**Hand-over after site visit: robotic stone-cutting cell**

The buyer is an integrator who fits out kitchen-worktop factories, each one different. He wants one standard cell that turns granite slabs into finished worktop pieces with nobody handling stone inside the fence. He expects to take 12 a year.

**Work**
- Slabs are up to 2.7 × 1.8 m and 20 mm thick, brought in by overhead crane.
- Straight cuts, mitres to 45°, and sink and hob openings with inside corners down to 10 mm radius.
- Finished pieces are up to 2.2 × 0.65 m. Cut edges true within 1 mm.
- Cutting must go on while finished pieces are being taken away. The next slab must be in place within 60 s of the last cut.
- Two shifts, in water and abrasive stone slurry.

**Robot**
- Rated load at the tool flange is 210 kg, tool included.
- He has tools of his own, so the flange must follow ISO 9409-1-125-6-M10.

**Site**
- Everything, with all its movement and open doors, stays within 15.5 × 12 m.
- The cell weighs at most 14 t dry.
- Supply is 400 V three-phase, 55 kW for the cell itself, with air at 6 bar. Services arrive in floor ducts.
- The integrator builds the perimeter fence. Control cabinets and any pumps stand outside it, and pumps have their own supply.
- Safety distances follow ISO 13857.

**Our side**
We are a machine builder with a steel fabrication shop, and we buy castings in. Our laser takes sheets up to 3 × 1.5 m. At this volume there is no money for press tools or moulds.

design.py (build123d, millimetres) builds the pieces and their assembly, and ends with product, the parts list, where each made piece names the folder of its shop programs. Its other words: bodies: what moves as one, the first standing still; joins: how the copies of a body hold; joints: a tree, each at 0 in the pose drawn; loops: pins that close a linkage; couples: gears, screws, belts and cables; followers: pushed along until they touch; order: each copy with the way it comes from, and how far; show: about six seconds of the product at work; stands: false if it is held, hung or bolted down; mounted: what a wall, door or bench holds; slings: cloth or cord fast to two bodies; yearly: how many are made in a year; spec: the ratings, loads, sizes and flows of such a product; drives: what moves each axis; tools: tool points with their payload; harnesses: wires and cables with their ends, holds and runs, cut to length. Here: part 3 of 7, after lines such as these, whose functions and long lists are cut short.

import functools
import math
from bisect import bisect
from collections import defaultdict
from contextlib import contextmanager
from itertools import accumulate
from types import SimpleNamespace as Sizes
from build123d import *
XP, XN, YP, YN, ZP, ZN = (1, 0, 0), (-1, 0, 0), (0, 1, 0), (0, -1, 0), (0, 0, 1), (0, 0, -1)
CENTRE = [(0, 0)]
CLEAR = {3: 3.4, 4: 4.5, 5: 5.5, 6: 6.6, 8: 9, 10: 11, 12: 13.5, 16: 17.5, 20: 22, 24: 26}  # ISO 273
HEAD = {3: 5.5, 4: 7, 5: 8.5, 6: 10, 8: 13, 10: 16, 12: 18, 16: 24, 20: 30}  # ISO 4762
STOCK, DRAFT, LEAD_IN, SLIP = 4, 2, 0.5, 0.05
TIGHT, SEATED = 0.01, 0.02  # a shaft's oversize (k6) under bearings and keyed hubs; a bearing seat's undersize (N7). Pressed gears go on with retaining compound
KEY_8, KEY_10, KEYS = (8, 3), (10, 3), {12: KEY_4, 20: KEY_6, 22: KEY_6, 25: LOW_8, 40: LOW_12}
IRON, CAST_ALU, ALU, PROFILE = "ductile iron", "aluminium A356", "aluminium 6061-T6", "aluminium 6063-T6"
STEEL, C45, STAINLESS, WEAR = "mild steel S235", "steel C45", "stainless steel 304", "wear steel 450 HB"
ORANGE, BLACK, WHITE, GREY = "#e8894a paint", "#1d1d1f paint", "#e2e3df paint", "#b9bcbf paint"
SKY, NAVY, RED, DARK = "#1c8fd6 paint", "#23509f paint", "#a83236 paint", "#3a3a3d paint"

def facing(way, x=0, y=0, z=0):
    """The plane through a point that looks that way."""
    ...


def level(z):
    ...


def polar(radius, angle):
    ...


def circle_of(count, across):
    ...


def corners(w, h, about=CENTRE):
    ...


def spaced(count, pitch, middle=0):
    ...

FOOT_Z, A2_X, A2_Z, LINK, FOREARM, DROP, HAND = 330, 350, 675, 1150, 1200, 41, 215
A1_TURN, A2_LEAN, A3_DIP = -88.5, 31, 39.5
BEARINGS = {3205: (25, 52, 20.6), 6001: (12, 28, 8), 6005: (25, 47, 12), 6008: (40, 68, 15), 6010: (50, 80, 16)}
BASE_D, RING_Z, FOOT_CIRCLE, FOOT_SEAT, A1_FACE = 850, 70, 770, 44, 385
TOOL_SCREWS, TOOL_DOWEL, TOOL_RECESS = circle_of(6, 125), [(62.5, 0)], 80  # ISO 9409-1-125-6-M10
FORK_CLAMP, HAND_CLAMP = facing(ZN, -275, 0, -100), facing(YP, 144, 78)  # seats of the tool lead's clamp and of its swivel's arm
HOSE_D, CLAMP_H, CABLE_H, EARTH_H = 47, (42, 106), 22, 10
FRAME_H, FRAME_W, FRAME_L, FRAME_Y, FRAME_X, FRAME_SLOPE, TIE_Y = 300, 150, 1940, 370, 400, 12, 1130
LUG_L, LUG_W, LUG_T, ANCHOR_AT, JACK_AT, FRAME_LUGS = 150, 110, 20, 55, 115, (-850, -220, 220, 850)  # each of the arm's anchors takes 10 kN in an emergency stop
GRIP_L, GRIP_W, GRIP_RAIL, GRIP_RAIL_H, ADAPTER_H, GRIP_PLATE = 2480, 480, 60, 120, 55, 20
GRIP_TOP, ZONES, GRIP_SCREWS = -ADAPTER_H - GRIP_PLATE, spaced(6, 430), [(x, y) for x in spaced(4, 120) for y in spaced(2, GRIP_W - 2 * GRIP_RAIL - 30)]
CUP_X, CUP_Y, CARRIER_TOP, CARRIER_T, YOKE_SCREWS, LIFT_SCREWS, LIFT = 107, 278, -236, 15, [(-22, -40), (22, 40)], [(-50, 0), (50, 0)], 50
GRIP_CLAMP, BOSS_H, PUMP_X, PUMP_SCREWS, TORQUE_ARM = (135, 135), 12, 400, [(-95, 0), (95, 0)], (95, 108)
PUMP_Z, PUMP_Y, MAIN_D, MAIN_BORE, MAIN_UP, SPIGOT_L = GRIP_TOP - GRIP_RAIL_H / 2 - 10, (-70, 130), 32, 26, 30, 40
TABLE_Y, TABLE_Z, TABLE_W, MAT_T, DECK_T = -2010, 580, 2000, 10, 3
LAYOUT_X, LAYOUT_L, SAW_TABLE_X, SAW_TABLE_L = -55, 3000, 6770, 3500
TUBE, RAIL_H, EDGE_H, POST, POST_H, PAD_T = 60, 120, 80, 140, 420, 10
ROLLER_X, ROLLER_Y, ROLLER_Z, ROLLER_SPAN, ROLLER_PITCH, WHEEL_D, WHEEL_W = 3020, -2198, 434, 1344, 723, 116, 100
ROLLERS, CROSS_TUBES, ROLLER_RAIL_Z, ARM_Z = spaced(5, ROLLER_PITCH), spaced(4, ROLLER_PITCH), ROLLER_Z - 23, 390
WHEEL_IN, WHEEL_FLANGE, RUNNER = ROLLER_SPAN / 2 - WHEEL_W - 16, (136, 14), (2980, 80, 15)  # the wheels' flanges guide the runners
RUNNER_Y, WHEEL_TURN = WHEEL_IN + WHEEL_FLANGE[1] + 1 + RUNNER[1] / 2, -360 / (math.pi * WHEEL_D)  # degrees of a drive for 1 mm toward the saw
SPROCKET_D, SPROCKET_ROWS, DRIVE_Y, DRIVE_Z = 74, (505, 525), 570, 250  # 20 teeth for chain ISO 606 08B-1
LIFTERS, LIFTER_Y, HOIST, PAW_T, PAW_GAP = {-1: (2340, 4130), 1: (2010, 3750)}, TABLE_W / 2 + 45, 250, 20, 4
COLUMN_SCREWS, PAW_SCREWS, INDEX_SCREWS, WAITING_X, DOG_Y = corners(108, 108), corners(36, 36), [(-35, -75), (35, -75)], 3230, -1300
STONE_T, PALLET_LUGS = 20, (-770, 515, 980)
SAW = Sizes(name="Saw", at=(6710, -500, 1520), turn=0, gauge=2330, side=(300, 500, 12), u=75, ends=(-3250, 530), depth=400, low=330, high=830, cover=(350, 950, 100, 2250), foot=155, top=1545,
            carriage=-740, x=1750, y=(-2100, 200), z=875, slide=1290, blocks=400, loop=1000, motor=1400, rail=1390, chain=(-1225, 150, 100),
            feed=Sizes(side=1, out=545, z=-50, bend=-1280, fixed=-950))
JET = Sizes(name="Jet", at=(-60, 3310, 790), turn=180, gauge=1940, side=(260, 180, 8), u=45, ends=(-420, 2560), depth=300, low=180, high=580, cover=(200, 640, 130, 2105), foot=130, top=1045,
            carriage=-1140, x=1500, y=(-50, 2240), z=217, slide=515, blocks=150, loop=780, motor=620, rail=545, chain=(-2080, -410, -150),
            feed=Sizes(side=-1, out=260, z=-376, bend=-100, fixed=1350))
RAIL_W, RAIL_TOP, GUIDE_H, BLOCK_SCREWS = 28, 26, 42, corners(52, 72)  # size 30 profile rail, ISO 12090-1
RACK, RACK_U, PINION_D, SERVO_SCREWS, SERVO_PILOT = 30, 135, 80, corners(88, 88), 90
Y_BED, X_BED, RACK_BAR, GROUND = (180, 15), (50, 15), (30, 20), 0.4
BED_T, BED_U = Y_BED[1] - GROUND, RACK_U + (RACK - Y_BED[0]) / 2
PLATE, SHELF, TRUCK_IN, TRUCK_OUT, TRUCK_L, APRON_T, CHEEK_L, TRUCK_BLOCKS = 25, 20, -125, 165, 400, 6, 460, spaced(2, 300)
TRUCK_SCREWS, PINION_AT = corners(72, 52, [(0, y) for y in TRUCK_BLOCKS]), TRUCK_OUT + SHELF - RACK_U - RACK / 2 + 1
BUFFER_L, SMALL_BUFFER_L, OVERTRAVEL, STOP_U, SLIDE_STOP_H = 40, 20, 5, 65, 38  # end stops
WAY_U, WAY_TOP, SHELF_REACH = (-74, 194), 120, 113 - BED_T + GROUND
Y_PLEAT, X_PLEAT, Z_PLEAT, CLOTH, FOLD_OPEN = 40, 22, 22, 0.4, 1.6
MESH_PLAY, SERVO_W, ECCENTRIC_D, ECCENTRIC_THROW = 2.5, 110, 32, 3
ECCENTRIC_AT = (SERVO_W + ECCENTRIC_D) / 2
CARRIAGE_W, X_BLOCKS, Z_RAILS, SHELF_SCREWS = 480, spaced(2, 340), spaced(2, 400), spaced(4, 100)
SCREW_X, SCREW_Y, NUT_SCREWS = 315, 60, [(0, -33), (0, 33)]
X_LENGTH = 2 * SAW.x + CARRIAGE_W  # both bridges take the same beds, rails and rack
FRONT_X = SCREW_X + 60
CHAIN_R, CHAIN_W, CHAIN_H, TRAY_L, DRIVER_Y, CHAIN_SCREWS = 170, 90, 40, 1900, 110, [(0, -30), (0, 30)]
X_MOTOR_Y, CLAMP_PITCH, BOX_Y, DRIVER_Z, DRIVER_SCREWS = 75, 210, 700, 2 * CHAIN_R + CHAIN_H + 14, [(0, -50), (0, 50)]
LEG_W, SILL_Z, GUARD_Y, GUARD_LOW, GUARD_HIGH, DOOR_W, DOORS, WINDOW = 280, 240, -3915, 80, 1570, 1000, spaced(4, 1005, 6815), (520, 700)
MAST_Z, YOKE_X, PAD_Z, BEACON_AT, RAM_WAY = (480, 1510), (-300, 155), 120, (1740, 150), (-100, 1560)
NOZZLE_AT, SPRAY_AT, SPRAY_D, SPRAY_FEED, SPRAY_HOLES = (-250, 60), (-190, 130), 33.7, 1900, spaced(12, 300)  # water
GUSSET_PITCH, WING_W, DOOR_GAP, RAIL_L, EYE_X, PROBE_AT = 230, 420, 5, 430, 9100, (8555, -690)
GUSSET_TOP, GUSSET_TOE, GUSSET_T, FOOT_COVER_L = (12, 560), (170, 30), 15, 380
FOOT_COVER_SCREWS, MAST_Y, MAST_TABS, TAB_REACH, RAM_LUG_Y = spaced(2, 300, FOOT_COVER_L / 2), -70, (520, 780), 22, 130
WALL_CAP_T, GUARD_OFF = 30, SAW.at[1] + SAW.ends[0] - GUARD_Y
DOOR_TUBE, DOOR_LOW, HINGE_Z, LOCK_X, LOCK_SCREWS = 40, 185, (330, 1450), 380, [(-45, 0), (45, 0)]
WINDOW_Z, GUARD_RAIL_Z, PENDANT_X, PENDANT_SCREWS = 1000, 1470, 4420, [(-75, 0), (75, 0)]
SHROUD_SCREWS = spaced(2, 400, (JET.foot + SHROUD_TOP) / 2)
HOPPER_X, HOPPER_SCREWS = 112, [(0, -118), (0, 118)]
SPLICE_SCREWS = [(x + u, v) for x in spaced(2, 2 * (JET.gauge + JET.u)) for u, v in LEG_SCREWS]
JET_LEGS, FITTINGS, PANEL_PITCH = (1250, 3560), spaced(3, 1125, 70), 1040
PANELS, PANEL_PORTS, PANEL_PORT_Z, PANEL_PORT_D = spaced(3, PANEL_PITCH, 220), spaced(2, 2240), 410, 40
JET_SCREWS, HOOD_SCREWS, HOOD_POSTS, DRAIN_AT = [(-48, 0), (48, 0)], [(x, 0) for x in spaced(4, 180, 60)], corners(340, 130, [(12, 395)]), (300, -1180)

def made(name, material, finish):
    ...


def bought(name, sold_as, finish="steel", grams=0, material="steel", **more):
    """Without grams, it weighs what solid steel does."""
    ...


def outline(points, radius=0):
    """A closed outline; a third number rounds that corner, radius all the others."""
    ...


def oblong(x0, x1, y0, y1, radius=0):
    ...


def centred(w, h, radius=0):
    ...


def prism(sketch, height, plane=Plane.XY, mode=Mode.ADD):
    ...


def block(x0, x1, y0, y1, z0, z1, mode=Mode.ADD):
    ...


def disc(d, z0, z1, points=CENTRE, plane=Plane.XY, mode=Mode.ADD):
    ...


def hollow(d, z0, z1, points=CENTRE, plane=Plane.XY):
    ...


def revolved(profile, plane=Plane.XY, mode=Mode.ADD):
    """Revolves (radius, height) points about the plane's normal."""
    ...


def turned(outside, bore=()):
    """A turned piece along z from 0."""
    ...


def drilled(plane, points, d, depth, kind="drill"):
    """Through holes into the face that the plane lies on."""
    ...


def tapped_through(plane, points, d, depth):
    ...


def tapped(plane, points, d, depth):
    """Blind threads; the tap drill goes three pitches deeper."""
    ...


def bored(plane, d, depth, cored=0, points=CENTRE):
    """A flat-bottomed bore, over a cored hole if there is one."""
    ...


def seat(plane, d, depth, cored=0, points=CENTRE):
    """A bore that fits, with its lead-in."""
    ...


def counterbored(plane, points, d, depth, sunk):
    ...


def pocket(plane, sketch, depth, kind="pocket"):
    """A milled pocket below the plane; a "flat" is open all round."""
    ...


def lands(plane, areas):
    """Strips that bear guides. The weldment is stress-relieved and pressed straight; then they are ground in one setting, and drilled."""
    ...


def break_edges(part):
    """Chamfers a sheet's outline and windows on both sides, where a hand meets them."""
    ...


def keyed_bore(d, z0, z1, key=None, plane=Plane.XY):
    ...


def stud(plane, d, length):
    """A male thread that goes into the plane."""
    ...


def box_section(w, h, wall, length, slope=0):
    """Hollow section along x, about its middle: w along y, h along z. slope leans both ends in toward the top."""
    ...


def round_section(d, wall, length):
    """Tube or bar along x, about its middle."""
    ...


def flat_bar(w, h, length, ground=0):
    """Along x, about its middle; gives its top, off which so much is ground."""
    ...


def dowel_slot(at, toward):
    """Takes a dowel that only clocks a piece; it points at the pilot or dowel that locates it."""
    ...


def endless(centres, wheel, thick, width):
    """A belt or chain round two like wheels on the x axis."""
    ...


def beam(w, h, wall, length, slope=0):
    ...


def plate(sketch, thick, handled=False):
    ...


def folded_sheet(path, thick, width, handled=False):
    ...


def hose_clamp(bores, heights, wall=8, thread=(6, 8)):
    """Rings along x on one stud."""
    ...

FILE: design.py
@bought("Base clamp", "hinged twin cable clamp 19 and 30 with rubber inserts and M6 stud", "#232325 plastic", 130, "PA6")
def make_base_clamp():
    return hose_clamp([19, 30], CLAMP_H, thread=(6, 6))


@bought("Small clamp", "hinged cable clamp 22 with rubber insert and M6 stud", "#232325 plastic", 40, "PA6")
def make_small_clamp():
    return hose_clamp([22], [CABLE_H], 7.5)


@bought("Large clamp", "hinged cable clamp 34 with rubber insert and M6 stud", "#232325 plastic", 60, "PA6")
def make_large_clamp():
    return hose_clamp([34], [CABLE_H], 4)


@bought("Cable clamp", "hinged cable clamp 30 with rubber insert and M6 stud", "#232325 plastic", 50, "PA6")
def make_cable_clamp():
    return hose_clamp([30], [CABLE_H], 6)


@bought("Feed clamp", "hinged steel cable clamp 39 with rubber insert and M6 stud", "zinc steel", 90)
def make_feed_clamp():
    return hose_clamp([39], [CABLE_H], 2)


# ---------------------------------------------------------------- floor frame

@made("Frame beam", STEEL, WHITE)
def make_frame_beam():
    return beam(FRAME_W, FRAME_H, 8, FRAME_L, FRAME_SLOPE)


@made("Frame cap", STEEL, WHITE)
def make_frame_cap():
    return plate(centred(FRAME_W - 4, FRAME_H - 2, 14), 6)


@made("Frame strut", STEEL, WHITE)
def make_frame_strut():
    return beam(FRAME_W, FRAME_H, 8, 2 * FRAME_Y - FRAME_W)


@made("Frame tie", STEEL, WHITE)
def make_frame_tie():
    return beam(120, 160, 5, TIE_Y - 60 - FRAME_Y - FRAME_W / 2)


@made("Floor beam", STEEL, WHITE)
def make_floor_beam():  # screwed to the waterjet's legs on site, through ways in its front wall
    with BuildPart() as part:
        box_section(120, 200, 5, 2 * (JET.gauge + JET.u + 80))
        drilled(facing(YN, y=-60), SPLICE_SCREWS, 20, 5)
        drilled(facing(YP, y=60), SPLICE_SCREWS, CLEAR[10], 5)
    return part.part


def sole_plate(width):
    """For an M20 floor anchor, and a jack screw that levels the frame before it is grouted."""
    with BuildPart() as part:
        prism(oblong(0, LUG_L, -width / 2, width / 2), LUG_T)
        drilled(level(LUG_T), [(ANCHOR_AT, 0)], CLEAR[20], LUG_T)
        tapped_through(level(LUG_T), [(JACK_AT, 0)], 24, LUG_T)
    return part.part


@made("Anchor lug", STEEL, WHITE)
def make_anchor_lug():
    return sole_plate(LUG_W)


@made("Toe plate", STEEL, WHITE)
def make_toe_plate():
    return sole_plate(GUSSET_PITCH - 15)


@made("Lug gusset", STEEL, WHITE)
def make_lug_gusset():
    return plate(outline([(0, 0), (LUG_L, 0), (LUG_L, 15), (15, 250), (0, 250)]), 10)


@made("Pedestal plate", STEEL, WHITE)
def make_pedestal_plate():
    with BuildPart() as part:
        prism(centred(1000, 900, 120), FOOT_Z - FRAME_H)
        tapped_through(level(FOOT_Z - FRAME_H), circle_of(8, FOOT_CIRCLE), 24, FOOT_Z - FRAME_H)
        break_edges(part)
    return part.part


# ---------------------------------------------------------------- gripper

SWIVEL = "rotary feed-through ISO 9409-1-125-6-M10, one air way 6 bar, slip ring 4 x 2 A, with torque arm"


@bought("Swivel rotor", SWIVEL, "aluminium", 2900, "aluminium")
def make_swivel_rotor():
    with BuildPart() as part:
        turned([(TOOL_RECESS - SLIP, 6), (160, 6), (150, 28), (160, ADAPTER_H - 34), (TOOL_RECESS - SLIP, 6)])
        drilled(level(ADAPTER_H + 6), TOOL_SCREWS, CLEAR[10], ADAPTER_H)
        prism(dowel_slot(*TOOL_DOWEL, *CENTRE), ADAPTER_H, level(6), Mode.SUBTRACT)
    return part.part


@bought("Swivel stator", SWIVEL, "aluminium", 900, "aluminium")
def make_swivel_stator():
    seat_z = HAND_CLAMP.origin.X - HAND
    with BuildPart() as part:
        disc(180, 6.1, 33.9)
        block(80, TORQUE_ARM[1], -15, 15, 6.1, 33.9)
        block(*TORQUE_ARM, -15, 15, seat_z - 13, 20)
        hollow(150.1, 0, ADAPTER_H)
        drilled(facing(XP, TORQUE_ARM[1], 0, seat_z), CENTRE, CLEAR[10], TORQUE_ARM[1] - TORQUE_ARM[0])
    return part.part


@made("Swivel spacer", ALU, "aluminium")
def make_swivel_spacer():
    length = TORQUE_ARM[0] - HAND_CLAMP.origin.Y
    with BuildPart() as part:
        turned([(25, length)], [(CLEAR[10], length)])
    return part.part


@made("Gripper plate", ALU, "aluminium")
def make_gripper_plate():
    with BuildPart() as part:
        prism(centred(400, GRIP_W, 10), GRIP_PLATE)
        drilled(level(GRIP_PLATE), CENTRE, TOOL_RECESS + 0.5, GRIP_PLATE)
        drilled(level(GRIP_PLATE).rotated((0, 0, 90 + A1_TURN)), TOOL_SCREWS, CLEAR[10], GRIP_PLATE)
        drilled(level(GRIP_PLATE), GRIP_SCREWS, CLEAR[8], GRIP_PLATE)
        tapped(level(GRIP_PLATE), [GRIP_CLAMP], 6, 10)
    return part.part


@made("Gripper rail", PROFILE, "#d5d8db paint")
def make_gripper_rail():
    return beam(GRIP_RAIL, GRIP_RAIL_H, 6, GRIP_L)


@made("Screw bar", ALU, "#d5d8db paint")
def make_screw_bar():  # keeps the screws out of the vacuum reservoir
    with BuildPart() as part:
        prism(centred(400, 30), 15)
        tapped_through(level(15), [(x, 0) for x, y in GRIP_SCREWS if y > 0], 8, 15)
    return part.part


@made("Port boss", ALU, "#d5d8db paint")
def make_port_boss():
    with BuildPart() as part:
        disc(34, 0, BOSS_H)
        tapped_through(level(BOSS_H), CENTRE, 10, BOSS_H)
    return part.part


@made("Valve rail", PROFILE, "#d5d8db paint")
def make_valve_rail():
    """Shut at both ends, it is the vacuum reservoir."""
    with BuildPart() as part:
        box_section(GRIP_RAIL, GRIP_RAIL_H, 6, GRIP_L)
        drilled(facing(YP, PUMP_X, GRIP_RAIL / 2, PUMP_Z + MAIN_UP - GRIP_TOP + GRIP_RAIL_H / 2), CENTRE, MAIN_BORE, 6)
        drilled(facing(YN, y=-GRIP_RAIL / 2), [(x, 0) for x in ZONES], 8, 6)
    return part.part


@made("Gripper end", ALU, "#d5d8db paint")
def make_gripper_end():
    return plate(centred(GRIP_W, GRIP_RAIL_H, 12), 10)


@made("Gripper web", ALU, "#d5d8db paint")
def make_gripper_web():
    with BuildPart() as part:
        prism(centred(GRIP_W - 2 * GRIP_RAIL, 90), 10)
        drilled(level(10), LIFT_SCREWS, CLEAR[8], 10)
    return part.part


@made("Pump shelf", ALU, "#d5d8db paint")
def make_pump_shelf():
    with BuildPart() as part:
        prism(centred(220, GRIP_W - 2 * GRIP_RAIL), 10)
        tapped_through(level(10), PUMP_SCREWS, 8, 10)
    return part.part


@bought("Vacuum pump", "multistage ejector vacuum pump, 6 bar, 120 m3/h, with filter, check valve and tail for hose 32", "#1e6fc0 paint", 3800, "aluminium")
def make_vacuum_pump():
    with BuildPart() as part:
        prism(centred(216, 90, 8), 8)
        prism(oblong(-80, 80, *PUMP_Y, 18), 130)
        disc(MAIN_D, 0, SPIGOT_L, plane=facing(YN, 0, PUMP_Y[0], MAIN_UP))
        hollow(MAIN_BORE, -20, SPIGOT_L, plane=facing(YN, 0, PUMP_Y[0], MAIN_UP))
        disc(100, 130, 175, [(20, 50)])
        drilled(level(8), PUMP_SCREWS, CLEAR[8], 8)
    return part.part


@made("Vacuum spigot", PROFILE, "#d5d8db paint")
def make_vacuum_spigot():
    with BuildPart() as part:
        round_section(MAIN_D, (MAIN_D - MAIN_BORE) / 2, SPIGOT_L)
    return part.part


@bought("Vacuum hose", "fabric-reinforced coupling hose 32 x 4 x 90, with two worm-drive clips", "black rubber", 90, "rubber EPDM")
def make_vacuum_hose():  # its clips are drawn as plain bands
    with BuildPart() as part:
        disc(MAIN_D + 8, -45, 45)
        for z in spaced(2, 64):
            disc(MAIN_D + 10, z - 6, z + 6)
        hollow(MAIN_D - 0.4, -45, 45)
    return part.part


LIFTER = "guided pneumatic cylinder 50 x 50, 6 bar"


@bought("Lift cylinder", LIFTER, "#ecedee paint", 2400, "aluminium")
def make_lift_cylinder():
    with BuildPart() as part:
        prism(centred(110, 200, 8), 110, level(-55))
        hollow(50, -45, 45)
        hollow(20, -55, 55, [(0, -76), (0, 76)])
        hollow(20, -55, 0)
        tapped(facing(XN, -55), LIFT_SCREWS, 8, 22)
    return part.part


@bought("Lift yoke", LIFTER, "steel", 1100)
def make_lift_yoke():
    low = CARRIER_TOP + 4 - GRIP_TOP + GRIP_RAIL_H / 2
    with BuildPart() as part:
        prism(centred(64, 186, 6), 16, level(low))
        disc(19.9, low + 16, 45, [(0, -76), (0, 0), (0, 76)])
        disc(49.9, LIFT - 45, 45)
        tapped_through(facing(ZN, z=low), [(x, -y) for x, y in YOKE_SCREWS], 8, 16)
    return part.part


def carrier_outline(spine, bar, reach, radius):
    """Three bars on a spine."""
    right = [p for y in spaced(3, CUP_Y) for p in ((spine, y - bar), (reach, y - bar), (reach, y + bar), (spine, y + bar))][1:-1]
    return outline(right + [(-x, -y) for x, y in right], radius)


@made("Cup carrier", ALU, "#ecedee paint")
def make_cup_carrier():
    with BuildPart() as part:
        prism(carrier_outline(36, 22, 165, 8), CARRIER_T)
        drilled(level(CARRIER_T), YOKE_SCREWS, CLEAR[8], CARRIER_T)
        pocket(level(CARRIER_T), carrier_outline(5.5, 5.5, CUP_X + 12, 5.4), 4)  # vacuum gallery
        tapped_through(facing(ZN), [(x, y) for x in (-CUP_X, CUP_X) for y in spaced(3, CUP_Y)], 10, CARRIER_T - 4)
    return part.part


@made("Carrier lid", ALU, "#ecedee paint")
def make_carrier_lid():
    with BuildPart() as part:
        prism(carrier_outline(36, 22, 165, 8), 4)
        drilled(level(4), YOKE_SCREWS, CLEAR[8], 4)
        drilled(level(4), [(CUP_X, -CUP_Y)], 8, 4)
    return part.part


@bought("Suction cup", "bellows suction cup 110, silicone, with M10 fitting and flow valve", "#d9486a rubber", 130, "silicone")
def make_suction_cup():
    with BuildPart() as part:
        revolved([(0, 0), (14, 0), (14, 16), (40, 20), (50, 30), (36, 42), (55, 56), (55, 60), (50, 60), (30, 43), (44, 30), (36, 24), (0, 24)])
        stud(Plane.XY, 10, 10)
        hollow(5, -10, 24)
    return part.part


@bought("Hose fitting", "push-in fitting M10 for hose 8", "#3b8fd0 plastic", 12, "brass")
def make_hose_fitting():
    with BuildPart() as part:
        disc(16, 0, 18)
        stud(Plane.XY, 10, 10)
        hollow(6, -10, 18)
    return part.part


@bought("Zone valve", "zone valve block 24 V 2 W: latching vacuum valve, vacuum switch and 5/2 valve", "#55585c plastic", 420, "aluminium")
def make_zone_valve():
    with BuildPart() as part:
        prism(centred(130, 56, 5), 38)
        block(-55, -15, -20, 20, 38, 50)
        stud(Plane.XY, 10, 11)
        hollow(6, -11, 20)
    return part.part


# ---------------------------------------------------------------- tables and roller table

@made("Table post", STEEL, GREY)
def make_table_post():
    return beam(POST, POST, 5, POST_H)


@made("Post foot", STEEL, GREY)
def make_post_foot():
    with BuildPart() as part:
        prism(centred(200, 280, 20), PAD_T)
        drilled(level(PAD_T), corners(140, 220), 18, PAD_T)  # floor anchors
    return part.part


@made("Post cap", STEEL, GREY)
def make_post_cap():
    with BuildPart() as part:
        prism(centred(POST, POST, 10), PAD_T)
        prism(centred(88, 88, 6), PAD_T, mode=Mode.SUBTRACT)
        tapped_through(level(PAD_T), COLUMN_SCREWS, 8, PAD_T)
    return part.part


COLUMN = "lifting column with gear motor, stroke 250, 24 V 10 A, 4000 N, 400 Nm, self-locking, with position sensor"

PAW_Z = TABLE_Z - MAT_T - DECK_T - EDGE_H - PAW_GAP - PAW_T - POST_H - 2 * PAD_T


@bought("Column case", COLUMN, "aluminium", 6500, "aluminium")
def make_column_case():  # hangs in its post
    with BuildPart() as part:
        prism(centred(POST - 4, POST - 4, 10), 12)
        prism(centred(86, 86, 6), -400)
        prism(centred(60.2, 60.2, 4), 12 + HOIST + 100, level(-HOIST - 100), Mode.SUBTRACT)
        drilled(level(12), COLUMN_SCREWS, CLEAR[8], 12)
    return part.part


@bought("Column ram", COLUMN, "aluminium", 2800, "aluminium")
def make_column_ram():
    with BuildPart() as part:
        prism(centred(60, 60, 4), PAW_Z + HOIST + 100, level(-HOIST - 100))
        tapped(level(PAW_Z), PAW_SCREWS, 10, 24)
    return part.part


@made("Lifting paw", STEEL, GREY)
def make_lifting_paw():
    with BuildPart() as part:
        prism(oblong(-50, 50, -40, 105, 12), PAW_T)
        drilled(level(PAW_T), PAW_SCREWS, CLEAR[10], PAW_T)
    return part.part


@made("Table leg", STEEL, GREY)
def make_table_leg():
    return beam(TUBE, 120, 4, ROLLER_RAIL_Z - RAIL_H / 2 - PAD_T)


@made("Pallet runner", STEEL, GREY)
def make_pallet_runner():  # its ends taper, to find their way outside the flanges
    length, width, thick = RUNNER
    end = [(length / 2 - 80, -width / 2), (length / 2, 12 - width / 2), (length / 2, width / 2 - 12), (length / 2 - 80, width / 2)]
    return plate(outline(end + [(-x, -y) for x, y in end]), thick)


@made("Pallet dog", STEEL, GREY)
def make_pallet_dog():  # meets the buffer of either end station, and takes the saw's index pin
    with BuildPart() as part:
        prism(oblong(-60, 60, -76, 0), 15)
        with BuildSketch(facing(ZP, y=-48)):
            SlotCenterToCenter(10, 20.5, rotation=90)  # upright, so that the pallet's height may stray by 5 each way
        extrude(amount=15, mode=Mode.SUBTRACT)
    return part.part


INDEX = "index cylinder 32 x 40, 6 bar, with guided pin, spring lock, 24 V valve and end switches"


@bought("Index cylinder", INDEX, "aluminium", 1100, "aluminium")
def make_index_cylinder():
    with BuildPart() as part:
        block(-25, 25, -130, -20, -25, 25)
        block(-45, 45, -110, -40, -39, -25)
        hollow(32, 50, 120, plane=facing(YN))
        hollow(20.1, 20, 50, plane=facing(YN))
        drilled(level(-25), INDEX_SCREWS, CLEAR[8], 14)
    return part.part


@bought("Index pin", INDEX)
def make_index_pin():
    with BuildPart() as part:
        revolved([(0, -16), (6, -16), (10, -8), (10, 50), (15.95, 50), (15.95, 80), (0, 80)], facing(YN))
    return part.part


@made("Stop shelf", STEEL, GREY)
def make_stop_shelf():
    with BuildPart() as part:
        prism(oblong(-150, 150, ROLLER_Y + ROLLER_SPAN / 2 + TUBE - DOG_Y, 45), 15)
        tapped_through(level(15), INDEX_SCREWS, 8, 15)
    return part.part


@made("Layout rail", STEEL, GREY)
def make_layout_rail():
    return beam(TUBE, EDGE_H, 4, LAYOUT_L)


@made("Saw table rail", STEEL, GREY)
def make_saw_table_rail():
    return beam(TUBE, EDGE_H, 4, SAW_TABLE_L)


@made("Table joist", STEEL, GREY)
def make_table_joist():
    return beam(TUBE, TUBE, 3, TABLE_W - 2 * TUBE)


@made("Layout deck", STEEL, GREY)
def make_layout_deck():
    return plate(centred(LAYOUT_L / 2 - 2, TABLE_W - 2), DECK_T, handled=True)


@made("Layout mat", "rubber EPDM", "#3e3f43 rubber")
def make_layout_mat():
    return plate(centred(LAYOUT_L - 20, TABLE_W / 4 - 2), MAT_T)


@made("Saw table deck", STEEL, GREY)
def make_saw_table_deck():
    return plate(centred(SAW_TABLE_L / 2 - 2, TABLE_W / 2 - 2), DECK_T)


@made("Saw table mat", "rubber EPDM", "#3e3f43 rubber")
def make_saw_table_mat():
    return plate(centred(SAW_TABLE_L / 2 - 2, TABLE_W / 2 - 2), MAT_T)


def stone(w, h):
    return plate(centred(w, h), STONE_T)


@bought("Long stone", "granite worktop blank 1330 x 480 x 20", "#c6c6ca paint", 34500, "stone", prop=True)
def make_long_stone():
    return stone(1330, 480)


@bought("Middle stone", "granite worktop blank 970 x 460 x 20", "#c6c6ca paint", 24100, "stone", prop=True)
def make_middle_stone():
    return stone(460, 970)


@bought("Short stone", "granite worktop blank 800 x 480 x 20", "#c6c6ca paint", 20700, "stone", prop=True)
def make_short_stone():
    return stone(480, 800)


@made("Roller rail", STEEL, GREY)
def make_roller_rail():
    with BuildPart() as part:
        box_section(TUBE, RAIL_H, 4, 3060)
        for way, d in ((YN, HEAD[10] + 2), (YP, CLEAR[10])):
            drilled(facing(way, 0, way[1] * TUBE / 2, ROLLER_Z - ROLLER_RAIL_Z), [(x, 0) for x in ROLLERS], d, 4)
    return part.part


@made("Roller cross tube", STEEL, GREY)
def make_roller_cross_tube():
    with BuildPart() as part:
        box_section(TUBE, TUBE, 4, ROLLER_SPAN)
        tapped_through(level(TUBE / 2), [(RUNNER_Y, 0)], 6, 4)
    return part.part


@bought("Pallet switch", "inductive proximity switch 24 V, range 8, IP68, with M6 stud", "#232325 plastic", 70, "PA6")
def make_pallet_switch():  # the runner's end passes it, and gives the drive its reference
    with BuildPart() as part:
        prism(centred(36, 36, 4), 23)
        stud(Plane.XY, 6, 8)
    return part.part


@made("Pallet lug", STEEL, GREY)
def make_pallet_lug():
    return plate(centred(70, 60, 6), 10)


def arm_length(side):
    """From a roller rail to the lifting post on that side."""
    return LIFTER_Y - POST / 2 + side * (TABLE_Y - ROLLER_Y) - ROLLER_SPAN / 2 - TUBE


@made("Post arm", STEEL, GREY)
def make_post_arm():
    return beam(80, TUBE, 4, arm_length(1))


@made("Post stub", STEEL, GREY)
def make_post_stub():
    return beam(80, TUBE, 4, arm_length(-1))


@made("Drive hanger", STEEL, GREY)
def make_drive_hanger():
    top = ROLLER_Z - TUBE / 2 - DRIVE_Z
    with BuildPart() as part:
        prism(outline([(-70, -70, 10), (70, -70, 10), (70, 70, 10), (TUBE / 2, top), (-TUBE / 2, top), (-70, 70, 10)]), SHELF)
        servo_holes(level(SHELF), SHELF)
    return part.part


@bought("Drive sprocket", "sprocket 08B-1, 20 teeth, bore 25 H7 with keyway")
def make_drive_sprocket():  # sprockets and chains are drawn without teeth and links
    with BuildPart() as part:
        disc(SPROCKET_D, -4, 4)
        disc(45, -22, -4)
        keyed_bore(25 + SLIP, -22, 4, KEY_8)
        tapped_through(facing(YN, 0, -22.5, -15), CENTRE, 6, 11)
    return part.part


DRIVE_SPAN = math.hypot(ROLLER_PITCH / 2, ROLLER_Z - DRIVE_Z)


@bought("Roller chain", "roller chain 08B-1, 134 links", "blackened steel", 1190)
def make_roller_chain():
    return endless(ROLLER_PITCH, SPROCKET_D, 9, 12)


@bought("Drive chain", "roller chain 08B-1, 84 links", "blackened steel", 750)
def make_drive_chain():
    return endless(DRIVE_SPAN, SPROCKET_D, 9, 12)


ROLLER = "conveyor roller 60 x 1344, on ball bearings, with two sprockets 08B-1 of 20 teeth, axle 20 tapped M10"


@bought("Roller axle", ROLLER, "zinc steel")
def make_roller_axle():
    with BuildPart() as part:
        disc(20, -ROLLER_SPAN / 2, ROLLER_SPAN / 2)
        disc(24, 24 - ROLLER_SPAN / 2, ROLLER_SPAN / 2 - 24)
        for way in (ZP, ZN):
            tapped(facing(way, z=way[2] * ROLLER_SPAN / 2), CENTRE, 10, 22)
    return part.part


@bought("Roller tube", ROLLER, "zinc steel")
def make_roller_tube():
    with BuildPart() as part:
        disc(60, 4 - ROLLER_SPAN / 2, ROLLER_SPAN / 2 - 4)
        for z in SPROCKET_ROWS:
            disc(SPROCKET_D, z - 4, z + 4)
        hollow(54, 23.8 - ROLLER_SPAN / 2, ROLLER_SPAN / 2 - 23.8)
        hollow(20.1, -ROLLER_SPAN, ROLLER_SPAN)
    return part.part


@made("Roller wheel", "acetal (POM)", "#333335 plastic")
def make_roller_wheel():
    with BuildPart() as part:
        turned([WHEEL_FLANGE, (WHEEL_D, WHEEL_W - WHEEL_FLANGE[1])], [(60 + 2 * SLIP, WHEEL_W)])
        tapped_through(facing(YP, 0, WHEEL_D / 2, WHEEL_W / 2), CENTRE, 10, WHEEL_D / 2 - 29)
    return part.part


# ---------------------------------------------------------------- guides, drives and covers of both gantries

GUIDE, RACK_SET, BALL_SCREW = "profile rail guide, size 30", "rack set, module 2, pinion of 40 teeth", "ball screw 32 x 40 with flanged nut and motor coupling"
SERVO_SOCKETS = (-64, 0, -225), (-56, 0, -275)  # power and encoder
SERVO = "geared servo motor 110, 400 V 2 kW, planetary 10:1, 56 Nm, with slotted flange, brake and absolute encoder"


def fixings(length):
    """Screw places along a rail or rack: every second one"""
    return [(x, 0) for x in spaced((length - 20) // 160 + 1, 160)]


def y_length(g):
    return g.ends[1] - g.ends[0] - 40


def x_rails(g):
    return g.low + 70, g.high - 70


def back_y(g):
    """The face of the carriage that looks at the bridge."""
    return -g.depth / 2 - BED_T - GUIDE_H + GROUND


def front_y(g):
    """The face of the carriage that bears the vertical rails."""
    return back_y(g) - 2 * PLATE - SHELF_REACH


def slide_y(g):
    """The face of the vertical slide."""
    return front_y(g) - GUIDE_H - PLATE + 2 * GROUND


def rail_outline(play):
    half = [(RAIL_W / 2 + play, -play), (RAIL_W / 2 + play, 9), (10 + play, 13), (10 + play, 17), (RAIL_W / 2 + play, 21), (RAIL_W / 2 + play, RAIL_TOP + play)]
    return outline(half + [(-y, z) for y, z in half[::-1]])


def guide_rail(length):
    with BuildPart() as part:
        prism(rail_outline(0), length, facing(XP, -length / 2))
        counterbored(level(RAIL_TOP), fixings(length), 8, RAIL_TOP, 10)
    return part.part


def rack(length):  # rack and pinion are drawn to their pitch lines
    with BuildPart() as part:
        prism(centred(length, RACK), RACK)
        counterbored(level(RACK), fixings(length), 8, RACK, 14)
    return part.part


@bought("Guide block", GUIDE)
def make_guide_block():
    with BuildPart() as part:
        block(-49, 49, -30, 30, 6, GUIDE_H - 2)
        block(-36, 36, -45, 45, GUIDE_H - 16, GUIDE_H)
        prism(rail_outline(SLIP), 100, facing(XP, -50), Mode.SUBTRACT)
        tapped_through(level(GUIDE_H), BLOCK_SCREWS, 10, 16)
    return part.part


@bought("Rack pinion", RACK_SET)
def make_rack_pinion():
    with BuildPart() as part:
        disc(PINION_D - 1, 0, RACK - 2)
        disc(45, -14, 0)
        keyed_bore(25 + SLIP, -14, RACK - 2, KEY_8)
        tapped_through(facing(YN, 0, -22.5, -7), CENTRE, 6, 11)
    return part.part


def mesh_slot(width):
    with BuildSketch(mode=Mode.PRIVATE) as sketch:
        SlotCenterToCenter(2 * MESH_PLAY, width, rotation=90)
    return sketch.sketch


@bought("Servo case", SERVO, DARK, 9500, "aluminium")
def make_servo_case():
    with BuildPart() as part:
        prism(centred(SERVO_W, SERVO_W, 8), -12)
        disc(100, -100, 0)
        prism(outline([polar(54, a) for a in (-20, 20, 70, 110, 160, 200, 250, 290)]), -160, level(-100))
        disc(84, -290, -260)
        disc(SERVO_PILOT, 0, 8)
        for d, (x, _, z) in zip((17, 12), SERVO_SOCKETS):
            disc(d, 30, -x, plane=facing(XN, z=z))
        hollow(25.1, -20, 8)
        hollow(60.1, -80.1, -19.9)
        for at in SERVO_SCREWS:
            prism(Pos(*at) * mesh_slot(CLEAR[8]), -12, mode=Mode.SUBTRACT)
    return part.part


@bought("Servo output", SERVO)
def make_servo_output():
    with BuildPart() as part:
        disc(25 + TIGHT, -20, 58)
        block(0, 12.5 + KEY_8[1], -KEY_8[0] / 2, KEY_8[0] / 2, 18, 56)  # key, DIN 6885
        disc(60, -80, -20)
    return part.part


def servo_holes(plane, thick):
    drilled(plane, CENTRE, SERVO_PILOT + 0.5, thick)
    tapped_through(plane, SERVO_SCREWS, 8, thick)


def rack_servo_holes(plane, away):
    """The servo slides along y; its eccentric stop lies on that side, away from the rack."""
    prism(mesh_slot(SERVO_PILOT + 2), -SHELF, plane, Mode.SUBTRACT)
    tapped_through(plane, [*SERVO_SCREWS, (-ECCENTRIC_THROW, away * ECCENTRIC_AT)], 8, SHELF)


@made("Mesh eccentric", STEEL, "zinc steel")
def make_mesh_eccentric():
    with BuildPart() as part:
        disc(ECCENTRIC_D, 0, 10)
        drilled(level(10), [(ECCENTRIC_THROW, 0)], CLEAR[8], 10)
        drilled(level(10), [(-9, 0)], 5, 10)  # for a pin spanner
    return part.part


def ball_screw(g):
    """Down from the motor's face."""
    length = g.motor - g.foot - PLATE + 20
    with BuildPart() as part:
        disc(46, 28, 75)
        disc(32, 75, length - 20)
        disc(25 + TIGHT, 75, length)
        keyed_bore(25 + SLIP, 28, 60, KEY_8)
        tapped_through(facing(YN, 0, -23, 44), CENTRE, 6, 11.5)
    return part.part


@bought("Ball nut", BALL_SCREW)
def make_ball_nut():
    with BuildPart() as part:
        disc(82, 0, 12)
        disc(50, -SHELF, 60)
        hollow(32.1, -SHELF, 60)
        drilled(level(12), NUT_SCREWS, CLEAR[8], 12)
    return part.part


def pleats(span, stretch, depth):
    """Of a cover that can grow by stretch: where its end frames and creases lie, with the insets of their outer and inner edges."""
    length = span[1] - span[0]
    folds = math.ceil((length + stretch) / (FOLD_OPEN * depth))  # each fold's stiffener is left out
    step = (length - 4) / folds / 2
    skin = CLOTH * math.hypot(depth, step) / (step + CLOTH)
    creases = [(x, depth - skin, depth) if k % 2 else (x, 0, skin) for k, x in enumerate(spaced(2 * folds + 1, step, sum(span) / 2))]
    return [(span[0], 0, depth), (span[0] + 1, 0, depth), *creases, (span[1] - 1, 0, depth), (span[1], 0, depth)]


def bellows(line, rows):
    """Pleated, coated cloth along x; line gives its section's corners at an inset."""
    with BuildPart() as part:
        add(Solid.make_loft([Wire.make_polygon([(x, y, z) for y, z in line(outer) + line(inner)[::-1]]) for x, outer, inner in rows], ruled=True), clean=False)
    return part.part


def y_bellows(g, end):
    """From that end of a side beam to the truck; it rides on the beam."""
    half, length = (WAY_U[1] - WAY_U[0]) / 2, abs(g.ends[end]) - 10 - TRUCK_L / 2 - APRON_T
    line = lambda t: [(t - half, 1 - BED_T), (t - half, WAY_TOP - t), (half - t, WAY_TOP - t), (half - t, 1 - BED_T)]
    return bellows(line, pleats((0, length), abs(g.y[1 - end]), Y_PLEAT))


def x_bellows(g, side):
    """From the carriage to that end of the bridge."""
    (low, top, depth, end), face = g.cover, -g.depth / 2
    line = lambda t: [(face - 1, low + t), (face - depth + t, low + t), (face - depth + t, top - t), (face + 36 - t, top - t), (face + 36 - t, g.high + 1)]
    return bellows(line, pleats(sorted((g.carriage + side * (CARRIAGE_W / 2 + SHELF), side * end)), g.x + side * g.carriage, X_PLEAT))


def energy_chain(upper, lower):
    """Its bend is round the origin and bulges toward -x; both runs go toward +x."""
    def loop(r, ends):
        return Face(Wire([Edge.make_three_point_arc((0, r), (-r, 0), (0, -r)), *Polyline((0, -r), (lower + ends, -r), (lower + ends, 0), (upper + ends, 1), (upper + ends, r), (0, r)).edges()]))
    outer, inner = CHAIN_R + CHAIN_H / 2, CHAIN_R - CHAIN_H / 2
    band, room = loop(outer, 0) - loop(inner, 1), loop(outer - 4, 2) - loop(inner + 4, 3)
    gaps = [Pos(x, CHAIN_R) for x in range(45, round(upper) - 40, 90)] + [Pos(x, -CHAIN_R) for x in range(45, round(lower) - 90, 90)] + [Rot(0, 0, a) * Pos(0, CHAIN_R) for a in range(15, 180, 30)]
    with BuildPart() as part:
        prism(band, CHAIN_W, level(-CHAIN_W / 2))
        prism(room, CHAIN_W - 16, level(8 - CHAIN_W / 2), Mode.SUBTRACT)
        with Locations(*gaps):
            Box(48, CHAIN_H + 20, CHAIN_W - 16, mode=Mode.SUBTRACT)
        block(-115, upper, CHAIN_R - 12, outer, 8 - CHAIN_W / 2, CHAIN_W / 2 - 8, Mode.SUBTRACT)  # the driver's clamp runs along in it
        block(lower - 50, lower, -CHAIN_R, 1 - inner, 8 - CHAIN_W / 2, CHAIN_W / 2 - 8, Mode.SUBTRACT)
        drilled(facing(YP, lower - 25, 4 - outer), CHAIN_SCREWS, CLEAR[6], 4)
    return part.part


def x_chain_runs(g):
    """Where the bend lies, and the lengths of the upper and the lower run."""
    bend, fixed, moving = g.chain
    return bend, g.carriage + moving - bend, fixed - bend


def y_bed(g):
    with BuildPart() as part:
        tapped_through(flat_bar(*Y_BED, y_length(g) + 20, GROUND), [(x, BED_U) for x, _ in fixings(y_length(g))], 8, BED_T)
    return part.part


def plain_bed(size, length):
    with BuildPart() as part:
        tapped_through(flat_bar(*size, length, GROUND), fixings(length), 8, size[1] - GROUND)
    return part.part


def side_beam(g):
    return beam(*g.side, g.ends[1] - g.ends[0])


def bridge_beam(g):
    h = g.high - g.low
    with BuildPart() as part:
        box_section(g.depth, h, 8, 2 * (g.gauge + TRUCK_OUT))
        for way in (ZP, ZN):  # a driver's way to the trucks' screws
            drilled(facing(way, z=way[2] * h / 2), [(x + u, y) for x in spaced(2, 2 * g.gauge) for u, y in TRUCK_SCREWS if abs(y) < g.depth / 2], 14, 8)
        tapped_through(facing(ZP, g.chain[1] - 25, g.depth / 2 - 70, h / 2), CHAIN_SCREWS, 6, 8)
        tapped_through(level(h / 2), [(g.chain[1] + 40, g.depth / 2 - 70)], 6, 8)
        if g is SAW:
            tapped_through(level(h / 2), [BEACON_AT], 8, 8)
        else:
            drilled(facing(YP, 0, g.depth / 2, PANEL_PORT_Z - g.low - h / 2), [(x, 0) for x in PANEL_PORTS], PANEL_PORT_D, 8)
        drilled(facing(ZN, z=-h / 2), [(x, 0) for x in ([SPRAY_FEED] if g is SAW else FITTINGS)], 40, 8)  # hose ways
        drilled(level(h / 2), [(g.chain[1] + 190, g.depth / 2 - 70)], 70, 8)  # cable way
    return part.part


def bridge_end(g):
    front, rear, top = -g.depth / 2 - g.cover[2] - 20, CHEEK_L / 2 + 10, g.cover[1] + 25
    half, over = TRUCK_L / 2, WAY_TOP + 12  # the way covers pass under its shoulders
    crest = [(rear, top - 110), (rear - 90, top)] if g is SAW else [(rear, g.high - 1), (-70, g.high - 1), (-130, top)]
    with BuildPart() as part:
        prism(outline([(front, over), (-half, over), (-half, 8), (half, 8), (half, over), (rear, over), *crest, (front + 70, top), (front, top - 20)], 10), SHELF)
        rack_servo_holes(facing(ZP, 0, RACK + PINION_D / 2, SHELF), 1)
        drilled(level(SHELF), [(60, g.low + 70)], 80, SHELF)  # cable way
        tapped_through(level(SHELF), HOOD_POSTS if g is JET else [(MAST_Y - TUBE / 2 - TAB_REACH, z) for z in MAST_TABS], 8, SHELF)
        break_edges(part)
    return part.part


def bridge_cheek(g):
    half = [(CHEEK_L / 2, 30), (CHEEK_L / 2, 110), (g.depth / 2 - 20, g.low)]
    return plate(outline(half + [(-y, z) for y, z in half[::-1]]), SHELF)


def carriage_plate(g):
    with BuildPart() as part:
        prism(oblong(-CARRIAGE_W / 2, CARRIAGE_W / 2, g.cover[0] - 25, g.cover[1] + 25), PLATE)
        lands(facing(ZN), [Pos(0, -z) * centred(CARRIAGE_W + 20, 100) for z in x_rails(g)])
        drilled(level(PLATE), corners(52, 72, [(x, z) for x in X_BLOCKS for z in x_rails(g)]), CLEAR[10], PLATE)
    return part.part


def shelf_heights(g):
    return g.cover[0] - 15, g.cover[1] + 15


def side_screws(g):
    return spaced(3, (g.cover[1] - g.cover[0]) / 2 - 60, sum(g.cover[:2]) / 2)


def front_screws(g):
    return [(x, z) for x in SHELF_SCREWS for z in shelf_heights(g)] + [(x, z) for x in spaced(2, CARRIAGE_W + SHELF) for z in side_screws(g)]


def carriage_side(g):
    """Shuts the carriage's box, and ends the bellows."""
    front, face, low, top = front_y(g) + PLATE, -g.depth / 2 - 3, g.cover[0] - 25, g.cover[1] + 25
    notch = [(0, -28), (BED_T, -28), (BED_T, -17), (BED_T + RAIL_TOP, -17)]
    notches = [(face - y, z + v) for z in x_rails(g) for y, v in notch + [(y, -v) for y, v in notch[::-1]]]
    with BuildPart() as part:
        prism(outline([(front, low), (face, low), *notches, (face, g.high + 3), (face + 36, g.high + 3), (face + 36, top), (front, top)], 2), SHELF)
        tapped(facing(XN, front, 0, SHELF / 2), [(z, 0) for z in side_screws(g)], 10, 27)
    return part.part


def z_rail_middle(g):
    return g.foot + g.rail / 2


def slide_screws(g):
    return corners(72, 52, [(x, z) for x in Z_RAILS for z in spaced(2, g.blocks)])


def slide_plate(g):
    half = g.blocks / 2 + 60
    with BuildPart() as part:
        prism(outline([(-250, -half), (250, -half), (250, -90), (272, -90), (272, -60), (250, 0), (250, half), (-250, half)]), PLATE)  # its ear lies on the nut's lug
        hollow(10, 0, PLATE, [(250, -90)])  # corner relief
        lands(facing(ZN), [oblong(side * 150, side * 280, -half - 10, half + 10) for side in (-1, 1)])
        drilled(level(PLATE), slide_screws(g), CLEAR[10], PLATE)
        if g is JET:
            tapped_through(level(PLATE), JET_SCREWS, 10, PLATE)
            tapped_through(facing(ZP, HOPPER_X, 0, PLATE), HOPPER_SCREWS, 8, PLATE)
    return part.part


def front_plate(g):
    with BuildPart() as part:
        prism(oblong(-FRONT_X if g is JET else -CARRIAGE_W / 2 - SHELF - 5, FRONT_X, g.foot, g.top), PLATE)
        drilled(level(PLATE), front_screws(g), CLEAR[10], PLATE)
        lands(level(PLATE), [oblong(x - 25, x + 25, g.foot - 10, g.top + 10) for x in Z_RAILS])
        tapped_through(level(PLATE - GROUND), [(x, z_rail_middle(g) + s) for x in Z_RAILS for s, _ in fixings(g.rail)], 8, PLATE - GROUND)
        tapped(facing(XP, FRONT_X, g.loop, PLATE / 2), CENTRE, 6, 10)
        if g is JET:
            tapped(facing(YP, 0, g.top, PLATE / 2), HOOD_SCREWS, 8, 18)
            for way, x in ((XN, -FRONT_X), (XP, FRONT_X)):
                tapped(facing(way, x, 0, PLATE / 2), [(z, 0) for z in SHROUD_SCREWS], 6, 16)
        break_edges(part)
    return part.part


def tray_arm(g):
    wall, tip, top = g.u + g.side[0] / 2, g.feed.out + 60, g.feed.z - 40
    return plate(outline([(wall, -40), (wall, top - 110), (tip, top - 40), (tip, top), (wall + 24, top), (wall + 24, -40)]), 15)


def chain_driver(g):
    with BuildPart() as part:
        prism(oblong(TRUCK_OUT + SHELF, g.feed.out + 60, -CLAMP_PITCH / 2 - 25, CLAMP_PITCH / 2 + 25), 10)
        prism(centred(60, CLAMP_PITCH - 44, 10), 10, facing(ZP, g.feed.out), Mode.SUBTRACT)
        if g is JET:  # room for the way cover
            block(TRUCK_OUT, WAY_U[1] + 5, -CLAMP_PITCH, DRIVER_Y + (CLAMP_PITCH - TRUCK_L) / 2 + 2, 0, 10, Mode.SUBTRACT)
        tapped_through(level(10), [(g.feed.out, y) for y in spaced(2, CLAMP_PITCH)], 6, 10)
        drilled(level(10), [(g.feed.out + u, -g.feed.side * CLAMP_PITCH / 2) for _, u in DRIVER_SCREWS], CLEAR[6], 10)
        break_edges(part)
    return part.part


@made("Saw side beam", STEEL, WHITE)
def make_saw_side_beam():
    return side_beam(SAW)


@made("Saw bridge beam", STEEL, WHITE)
def make_saw_bridge_beam():
    return bridge_beam(SAW)


@made("Saw bridge end", STEEL, WHITE)
def make_saw_bridge_end():
    return bridge_end(SAW)


@made("Saw bridge cheek", STEEL, WHITE)
def make_saw_bridge_cheek():
    return bridge_cheek(SAW)


@made("Saw carriage plate", STEEL, WHITE)
def make_saw_carriage_plate():
    return carriage_plate(SAW)


@made("Saw front plate", STEEL, WHITE)
def make_saw_front_plate():
    return front_plate(SAW)


@bought("Saw Y rail", GUIDE)
def make_saw_y_rail():
    return guide_rail(y_length(SAW))


@bought("X rail", GUIDE)
def make_x_rail():
    return guide_rail(X_LENGTH)


@bought("Saw Z rail", GUIDE)
def make_saw_z_rail():
    return guide_rail(SAW.rail)


@bought("Saw Y rack", RACK_SET)
def make_saw_y_rack():
    return rack(y_length(SAW))


@bought("X rack", RACK_SET)
def make_x_rack():
    return rack(X_LENGTH)


@bought("Saw ball screw", BALL_SCREW)
def make_saw_ball_screw():
    return ball_screw(SAW)


@bought("Saw front bellows", "pleated way cover for the Y axis, with end frames", "#303033 rubber", 3900, "fabric")
def make_saw_front_bellows():
    return y_bellows(SAW, 0)


@bought("Saw rear bellows", "pleated way cover for the Y axis, with end frames", "#303033 rubber", 500, "fabric")
def make_saw_rear_bellows():
    return y_bellows(SAW, 1)


@bought("Saw left bellows", "pleated way cover for the X axis, with end frames", "#303033 rubber", 3900, "fabric")
def make_saw_left_bellows():
    return x_bellows(SAW, -1)


@bought("Saw right bellows", "pleated way cover for the X axis, with end frames", "#303033 rubber", 7500, "fabric")
def make_saw_right_bellows():
    return x_bellows(SAW, 1)


@made("Saw Y bed", STEEL, WHITE)
def make_saw_y_bed():
    return y_bed(SAW)


@made("X bed", STEEL, WHITE)
def make_x_bed():
    return plain_bed(X_BED, X_LENGTH)


@made("Saw rack bar", STEEL, WHITE)
def make_saw_rack_bar():
    return plain_bed(RACK_BAR, y_length(SAW))


@made("Saw carriage side", STEEL, WHITE)
def make_saw_carriage_side():
    return carriage_side(SAW)


@made("Saw slide plate", STEEL, DARK)
def make_saw_slide_plate():
    return slide_plate(SAW)


@made("Saw tray arm", STEEL, WHITE)
def make_saw_tray_arm():
    return tray_arm(SAW)


@made("Saw chain driver", STEEL, WHITE)
def make_saw_chain_driver():
    return chain_driver(SAW)


@bought("Saw Y chain", "energy chain 40 x 90, R170, 2.2 m", "#2b2b2d plastic", 4100, "PA6-GF30")
def make_saw_y_chain():
    return energy_chain(DRIVER_Y - 30 - SAW.feed.bend, SAW.feed.fixed - SAW.feed.bend)


@bought("Saw X chain", "energy chain 40 x 90, R170, 2.7 m", "#2b2b2d plastic", 4900, "PA6-GF30")
def make_saw_x_chain():
    return energy_chain(*x_chain_runs(SAW)[1:])


@made("Jet side beam", STEEL, WHITE)
def make_jet_side_beam():
    return side_beam(JET)


@made("Jet bridge beam", STEEL, WHITE)
def make_jet_bridge_beam():
    return bridge_beam(JET)


@made("Jet bridge end", STEEL, WHITE)
def make_jet_bridge_end():
    return bridge_end(JET)


@made("Jet bridge cheek", STEEL, WHITE)
def make_jet_bridge_cheek():
    return bridge_cheek(JET)


@made("Jet carriage plate", STEEL, WHITE)
def make_jet_carriage_plate():
    return carriage_plate(JET)


@made("Jet front plate", STEEL, WHITE)
def make_jet_front_plate():
    return front_plate(JET)


@bought("Jet Y rail", GUIDE)
def make_jet_y_rail():
    return guide_rail(y_length(JET))


@bought("Jet Z rail", GUIDE)
def make_jet_z_rail():
    return guide_rail(JET.rail)


@bought("Jet Y rack", RACK_SET)
def make_jet_y_rack():
    return rack(y_length(JET))


@bought("Jet ball screw", BALL_SCREW)
def make_jet_ball_screw():
    return ball_screw(JET)


@bought("Jet front bellows", "pleated way cover for the Y axis, with end frames", "#303033 rubber", 350, "fabric")
def make_jet_front_bellows():
    return y_bellows(JET, 0)


@bought("Jet rear bellows", "pleated way cover for the Y axis, with end frames", "#303033 rubber", 2900, "fabric")
def make_jet_rear_bellows():
    return y_bellows(JET, 1)


@bought("Jet left bellows", "pleated way cover for the X axis, with end frames", "#303033 rubber", 1300, "fabric")
def make_jet_left_bellows():
    return x_bellows(JET, -1)


@bought("Jet right bellows", "pleated way cover for the X axis, with end frames", "#303033 rubber", 4800, "fabric")
def make_jet_right_bellows():
    return x_bellows(JET, 1)


@made("Jet Y bed", STEEL, WHITE)
def make_jet_y_bed():
    return y_bed(JET)


@made("Jet rack bar", STEEL, WHITE)
def make_jet_rack_bar():
    return plain_bed(RACK_BAR, y_length(JET))


@made("Jet carriage side", STEEL, WHITE)
def make_jet_carriage_side():
    return carriage_side(JET)


@made("Jet slide plate", STEEL, DARK)
def make_jet_slide_plate():
    return slide_plate(JET)


@made("Jet tray arm", STEEL, WHITE)
def make_jet_tray_arm():
    return tray_arm(JET)


@made("Jet chain driver", STEEL, WHITE)
def make_jet_chain_driver():
    return chain_driver(JET)


@bought("Jet Y chain", "energy chain 40 x 90, R170, 2.2 m", "#2b2b2d plastic", 4100, "PA6-GF30")
def make_jet_y_chain():
    return energy_chain(DRIVER_Y - 30 - JET.feed.bend, JET.feed.fixed - JET.feed.bend)


@bought("Jet X chain", "energy chain 40 x 90, R170, 2.65 m", "#2b2b2d plastic", 4900, "PA6-GF30")
def make_jet_x_chain():
    return energy_chain(*x_chain_runs(JET)[1:])


@bought("Chain end", "steel end bracket for energy chain 40 x 90", "blackened steel")
def make_chain_end():  # its ears take the last link
    with BuildPart() as part:
        block(-15, 70, -60, 60, 0, 13)
        block(-15, 25, -30, 30, 0, 13, Mode.SUBTRACT)
        for side in (-1, 1):
            block(25, 70, side * (CHAIN_W / 2 + 0.3), side * (CHAIN_W / 2 + 4), 0, CHAIN_H + 14)
        tapped_through(facing(ZN), DRIVER_SCREWS, 6, 13)
    return part.part


@made("Truck", STEEL, WHITE)
def make_truck():  # both trucks of a bridge are ground and drilled in line after welding
    with BuildPart() as part:
        prism(oblong(TRUCK_IN, TRUCK_OUT, -TRUCK_L / 2, TRUCK_L / 2), PLATE - GROUND)
        prism(oblong(RACK_U - 22, TRUCK_OUT + 20, -48, 48, 8), PLATE, mode=Mode.SUBTRACT)
        drilled(level(PLATE - GROUND), TRUCK_SCREWS, CLEAR[10], PLATE - GROUND)
    return part.part


@made("Truck apron", STEEL, WHITE)
def make_truck_apron():  # ends the bellows, and passes bed, rail and rack by 3 mm
    steps = [(WAY_U[0], 3 - BED_T), (BED_U - Y_BED[0] / 2 - 3, 3), (-RAIL_W / 2 - 3, RAIL_TOP + 3), (RAIL_W / 2 + 3, 3), (RACK_U - RACK / 2 - RACK_BAR[1] - 3, RACK + 3), (RACK_U + RACK / 2 + 3, 3 - BED_T), (WAY_U[1], WAY_TOP)]
    return plate(outline([p for (u, z), (v, _) in zip(steps, steps[1:] + steps[:1]) for p in ((u, z), (v, z))]), APRON_T)


@made("Slide stop", STEEL, WHITE)
def make_slide_stop():
    with BuildPart() as part:
        prism(oblong(-30, 30, 0, SLIDE_STOP_H), SHELF)
        tapped_through(level(SHELF), [(0, GUIDE_H / 2)], 8, SHELF)
    return part.part


@bought("Small buffer", "polyurethane buffer 30 x 20 with M8 stud", "#c9a648 rubber", 25, "rubber")
def make_small_buffer():
    with BuildPart() as part:
        turned([(30, SMALL_BUFFER_L)])
        stud(Plane.XY, 8, 12)
    return part.part


@made("End stop", STEEL, WHITE)
def make_end_stop():
    with BuildPart() as part:
        prism(oblong(-30, 30, 0, 76), 30)
        tapped(level(30), [(0, GUIDE_H + PLATE / 2)], 8, 14)
    return part.part


@bought("Buffer", "cellular polyurethane buffer 40 x 40 with M8 stud", "#c9a648 rubber", 45, "rubber")
def make_buffer():
    with BuildPart() as part:
        turned([(40, BUFFER_L)])
        stud(Plane.XY, 8, 12)
    return part.part


@made("Bellows end", STEEL, GREY)
def make_bellows_end():
    return plate(oblong(-WAY_U[1], -WAY_U[0], -BED_T, WAY_TOP), 6)


def end_cover_path():
    (low, top, depth, _), face = SAW.cover, -SAW.depth / 2
    return [(face + 30, top), (face - depth, top), (face - depth, low), (face, low)]


@made("Bellows wall", STEEL, WHITE)
def make_bellows_wall():
    return plate(outline([*end_cover_path(), (-SAW.depth / 2, SAW.high), (30 - SAW.depth / 2, SAW.high)]), 6)


@made("Bridge end cover", STEEL, WHITE)
def make_bridge_end_cover():
    return folded_sheet(end_cover_path(), 3, SAW.gauge + TRUCK_OUT - SAW.cover[3] - 6)


@made("Carriage shelf", STEEL, WHITE)
def make_carriage_shelf():
    with BuildPart() as part:
        prism(oblong(-CARRIAGE_W / 2, CARRIAGE_W / 2, -SHELF_REACH, 0), SHELF)
        tapped(facing(YN, 0, -SHELF_REACH, SHELF / 2), [(x, 0) for x in SHELF_SCREWS], 10, 27)
    return part.part


@made("Motor shelf", STEEL, WHITE)
def make_motor_shelf():
    with BuildPart() as part:
        prism(oblong(-90, 90, GROUND - X_MOTOR_Y - BED_T - GUIDE_H, 66), SHELF)
        rack_servo_holes(level(SHELF), -1)
    return part.part


@made("Motor bracket", STEEL, WHITE)
def make_motor_bracket():
    with BuildPart() as part:
        prism(centred(120, 2 * SCREW_Y), SHELF)
        servo_holes(level(SHELF), SHELF)
    return part.part


@made("Screw foot", STEEL, WHITE)
def make_screw_foot():
    _, outside, width = BEARINGS[3205]
    with BuildPart() as part:
        prism(oblong(-40, 40, -40, SCREW_Y), PLATE)
        seat(level(PLATE), outside - SEATED, width)
        bored(level(PLATE - width), 45, PLATE - width)
    return part.part


@made("Chain arm", STEEL, WHITE)
def make_chain_arm():
    with BuildPart() as part:
        prism(oblong(10, 70 + CLAMP_PITCH, 0, 575), 10)
        prism(oblong(62, 18 + CLAMP_PITCH, 380, 540, 10), 10, mode=Mode.SUBTRACT)
        tapped_through(level(10), corners(CLAMP_PITCH, 100, [(40 + CLAMP_PITCH / 2, 460)]), 6, 10)
        drilled(level(10), [(40, y) for y in spaced(3, 100, 460)], CLEAR[6], 10)
        break_edges(part)
    return part.part


@made("Nut lug", STEEL, DARK)
def make_nut_lug():
    with BuildPart() as part:
        prism(outline([(250 - SCREW_X, -45), (45, -45, 20), (45, 45, 20), (-30, 45), (250 - SCREW_X, 18)]), SHELF)
        drilled(level(SHELF), CENTRE, 51, SHELF)
        tapped_through(level(SHELF), NUT_SCREWS, 8, SHELF)
    return part.part


# ---------------------------------------------------------------- bridge saw

@made("Wall leg", STEEL, WHITE)
def make_wall_leg():
    return beam(LEG_W, SAW.side[0] - 40, 8, SAW.at[2] - BED_T - SAW.side[1])


@made("Wall sill", STEEL, WHITE)
def make_wall_sill():
    return beam(120, 200, 5, SAW.ends[1] - SAW.ends[0] - 2 * LEG_W)


def gusset_slope():
    """The sloping edge of a wall's gusset, from its top down."""
    down = Vector(GUSSET_TOE) - Vector(GUSSET_TOP)
    return Plane((*GUSSET_TOP, GUSSET_T / 2), x_dir=down, z_dir=(-down.Y, down.X, 0))


@made("Wall gusset", STEEL, WHITE)
def make_wall_gusset():
    with BuildPart() as part:
        prism(outline([(0, 0), (GUSSET_TOE[0], 0), GUSSET_TOE, GUSSET_TOP, (0, GUSSET_TOP[1])]), GUSSET_T)
        tapped(gusset_slope(), [(x, 0) for x in FOOT_COVER_SCREWS], 6, 15)
    return part.part


@made("Foot cover", STEEL, WHITE)
def make_foot_cover():  # comes off for the floor anchor
    with BuildPart() as part:
        prism(Pos(FOOT_COVER_L / 2, 0) * centred(FOOT_COVER_L, GUSSET_PITCH + GUSSET_T, 4), 3)
        drilled(level(3), [(x, y) for x in FOOT_COVER_SCREWS for y in spaced(2, GUSSET_PITCH)], CLEAR[6], 3)
    return part.part


@made("Wall cap", STEEL, WHITE)
def make_wall_cap():  # leads a lifting ring's pull into all four walls of the side beam
    return plate(centred(*SAW.side[:2], 2 * SAW.side[2]), WALL_CAP_T)

@made("Wall lining", STEEL, WHITE)
def make_wall_lining():
    return plate(centred((SAW.ends[1] - SAW.ends[0]) / 2 - 2, 1040), 3)


@made("Guard rail", STEEL, WHITE)
def make_guard_rail():
    return beam(GUARD_OFF - WALL_CAP_T, TUBE, 3, RAIL_L)


@made("Guard return", STEEL, WHITE)
def make_guard_return():  # shuts the gap between a wing and the wall behind it, from the sill to the rail
    leg, cap, step = GUARD_OFF - 2, GUARD_OFF - WALL_CAP_T - 2, SAW.at[2] - SAW.side[1] - 20
    low, high = GUARD_LOW + 1.5 * TUBE, GUARD_RAIL_Z - TUBE / 2
    return plate(outline([(0, low), (leg, low), (leg, step), (cap, step), (cap, high), (0, high)]), 3)


@made("Guard post", STEEL, WHITE)
def make_guard_post():
    return beam(TUBE, TUBE, 4, GUARD_RAIL_Z - GUARD_LOW - 2 * TUBE)


@made("Door stile", STEEL, NAVY)
def make_door_stile():
    return beam(DOOR_TUBE, DOOR_TUBE, 3, GUARD_HIGH - DOOR_LOW)


@made("Door rail", STEEL, NAVY)
def make_door_rail():
    return beam(DOOR_TUBE, DOOR_TUBE, 3, DOOR_W - 2 * DOOR_TUBE)
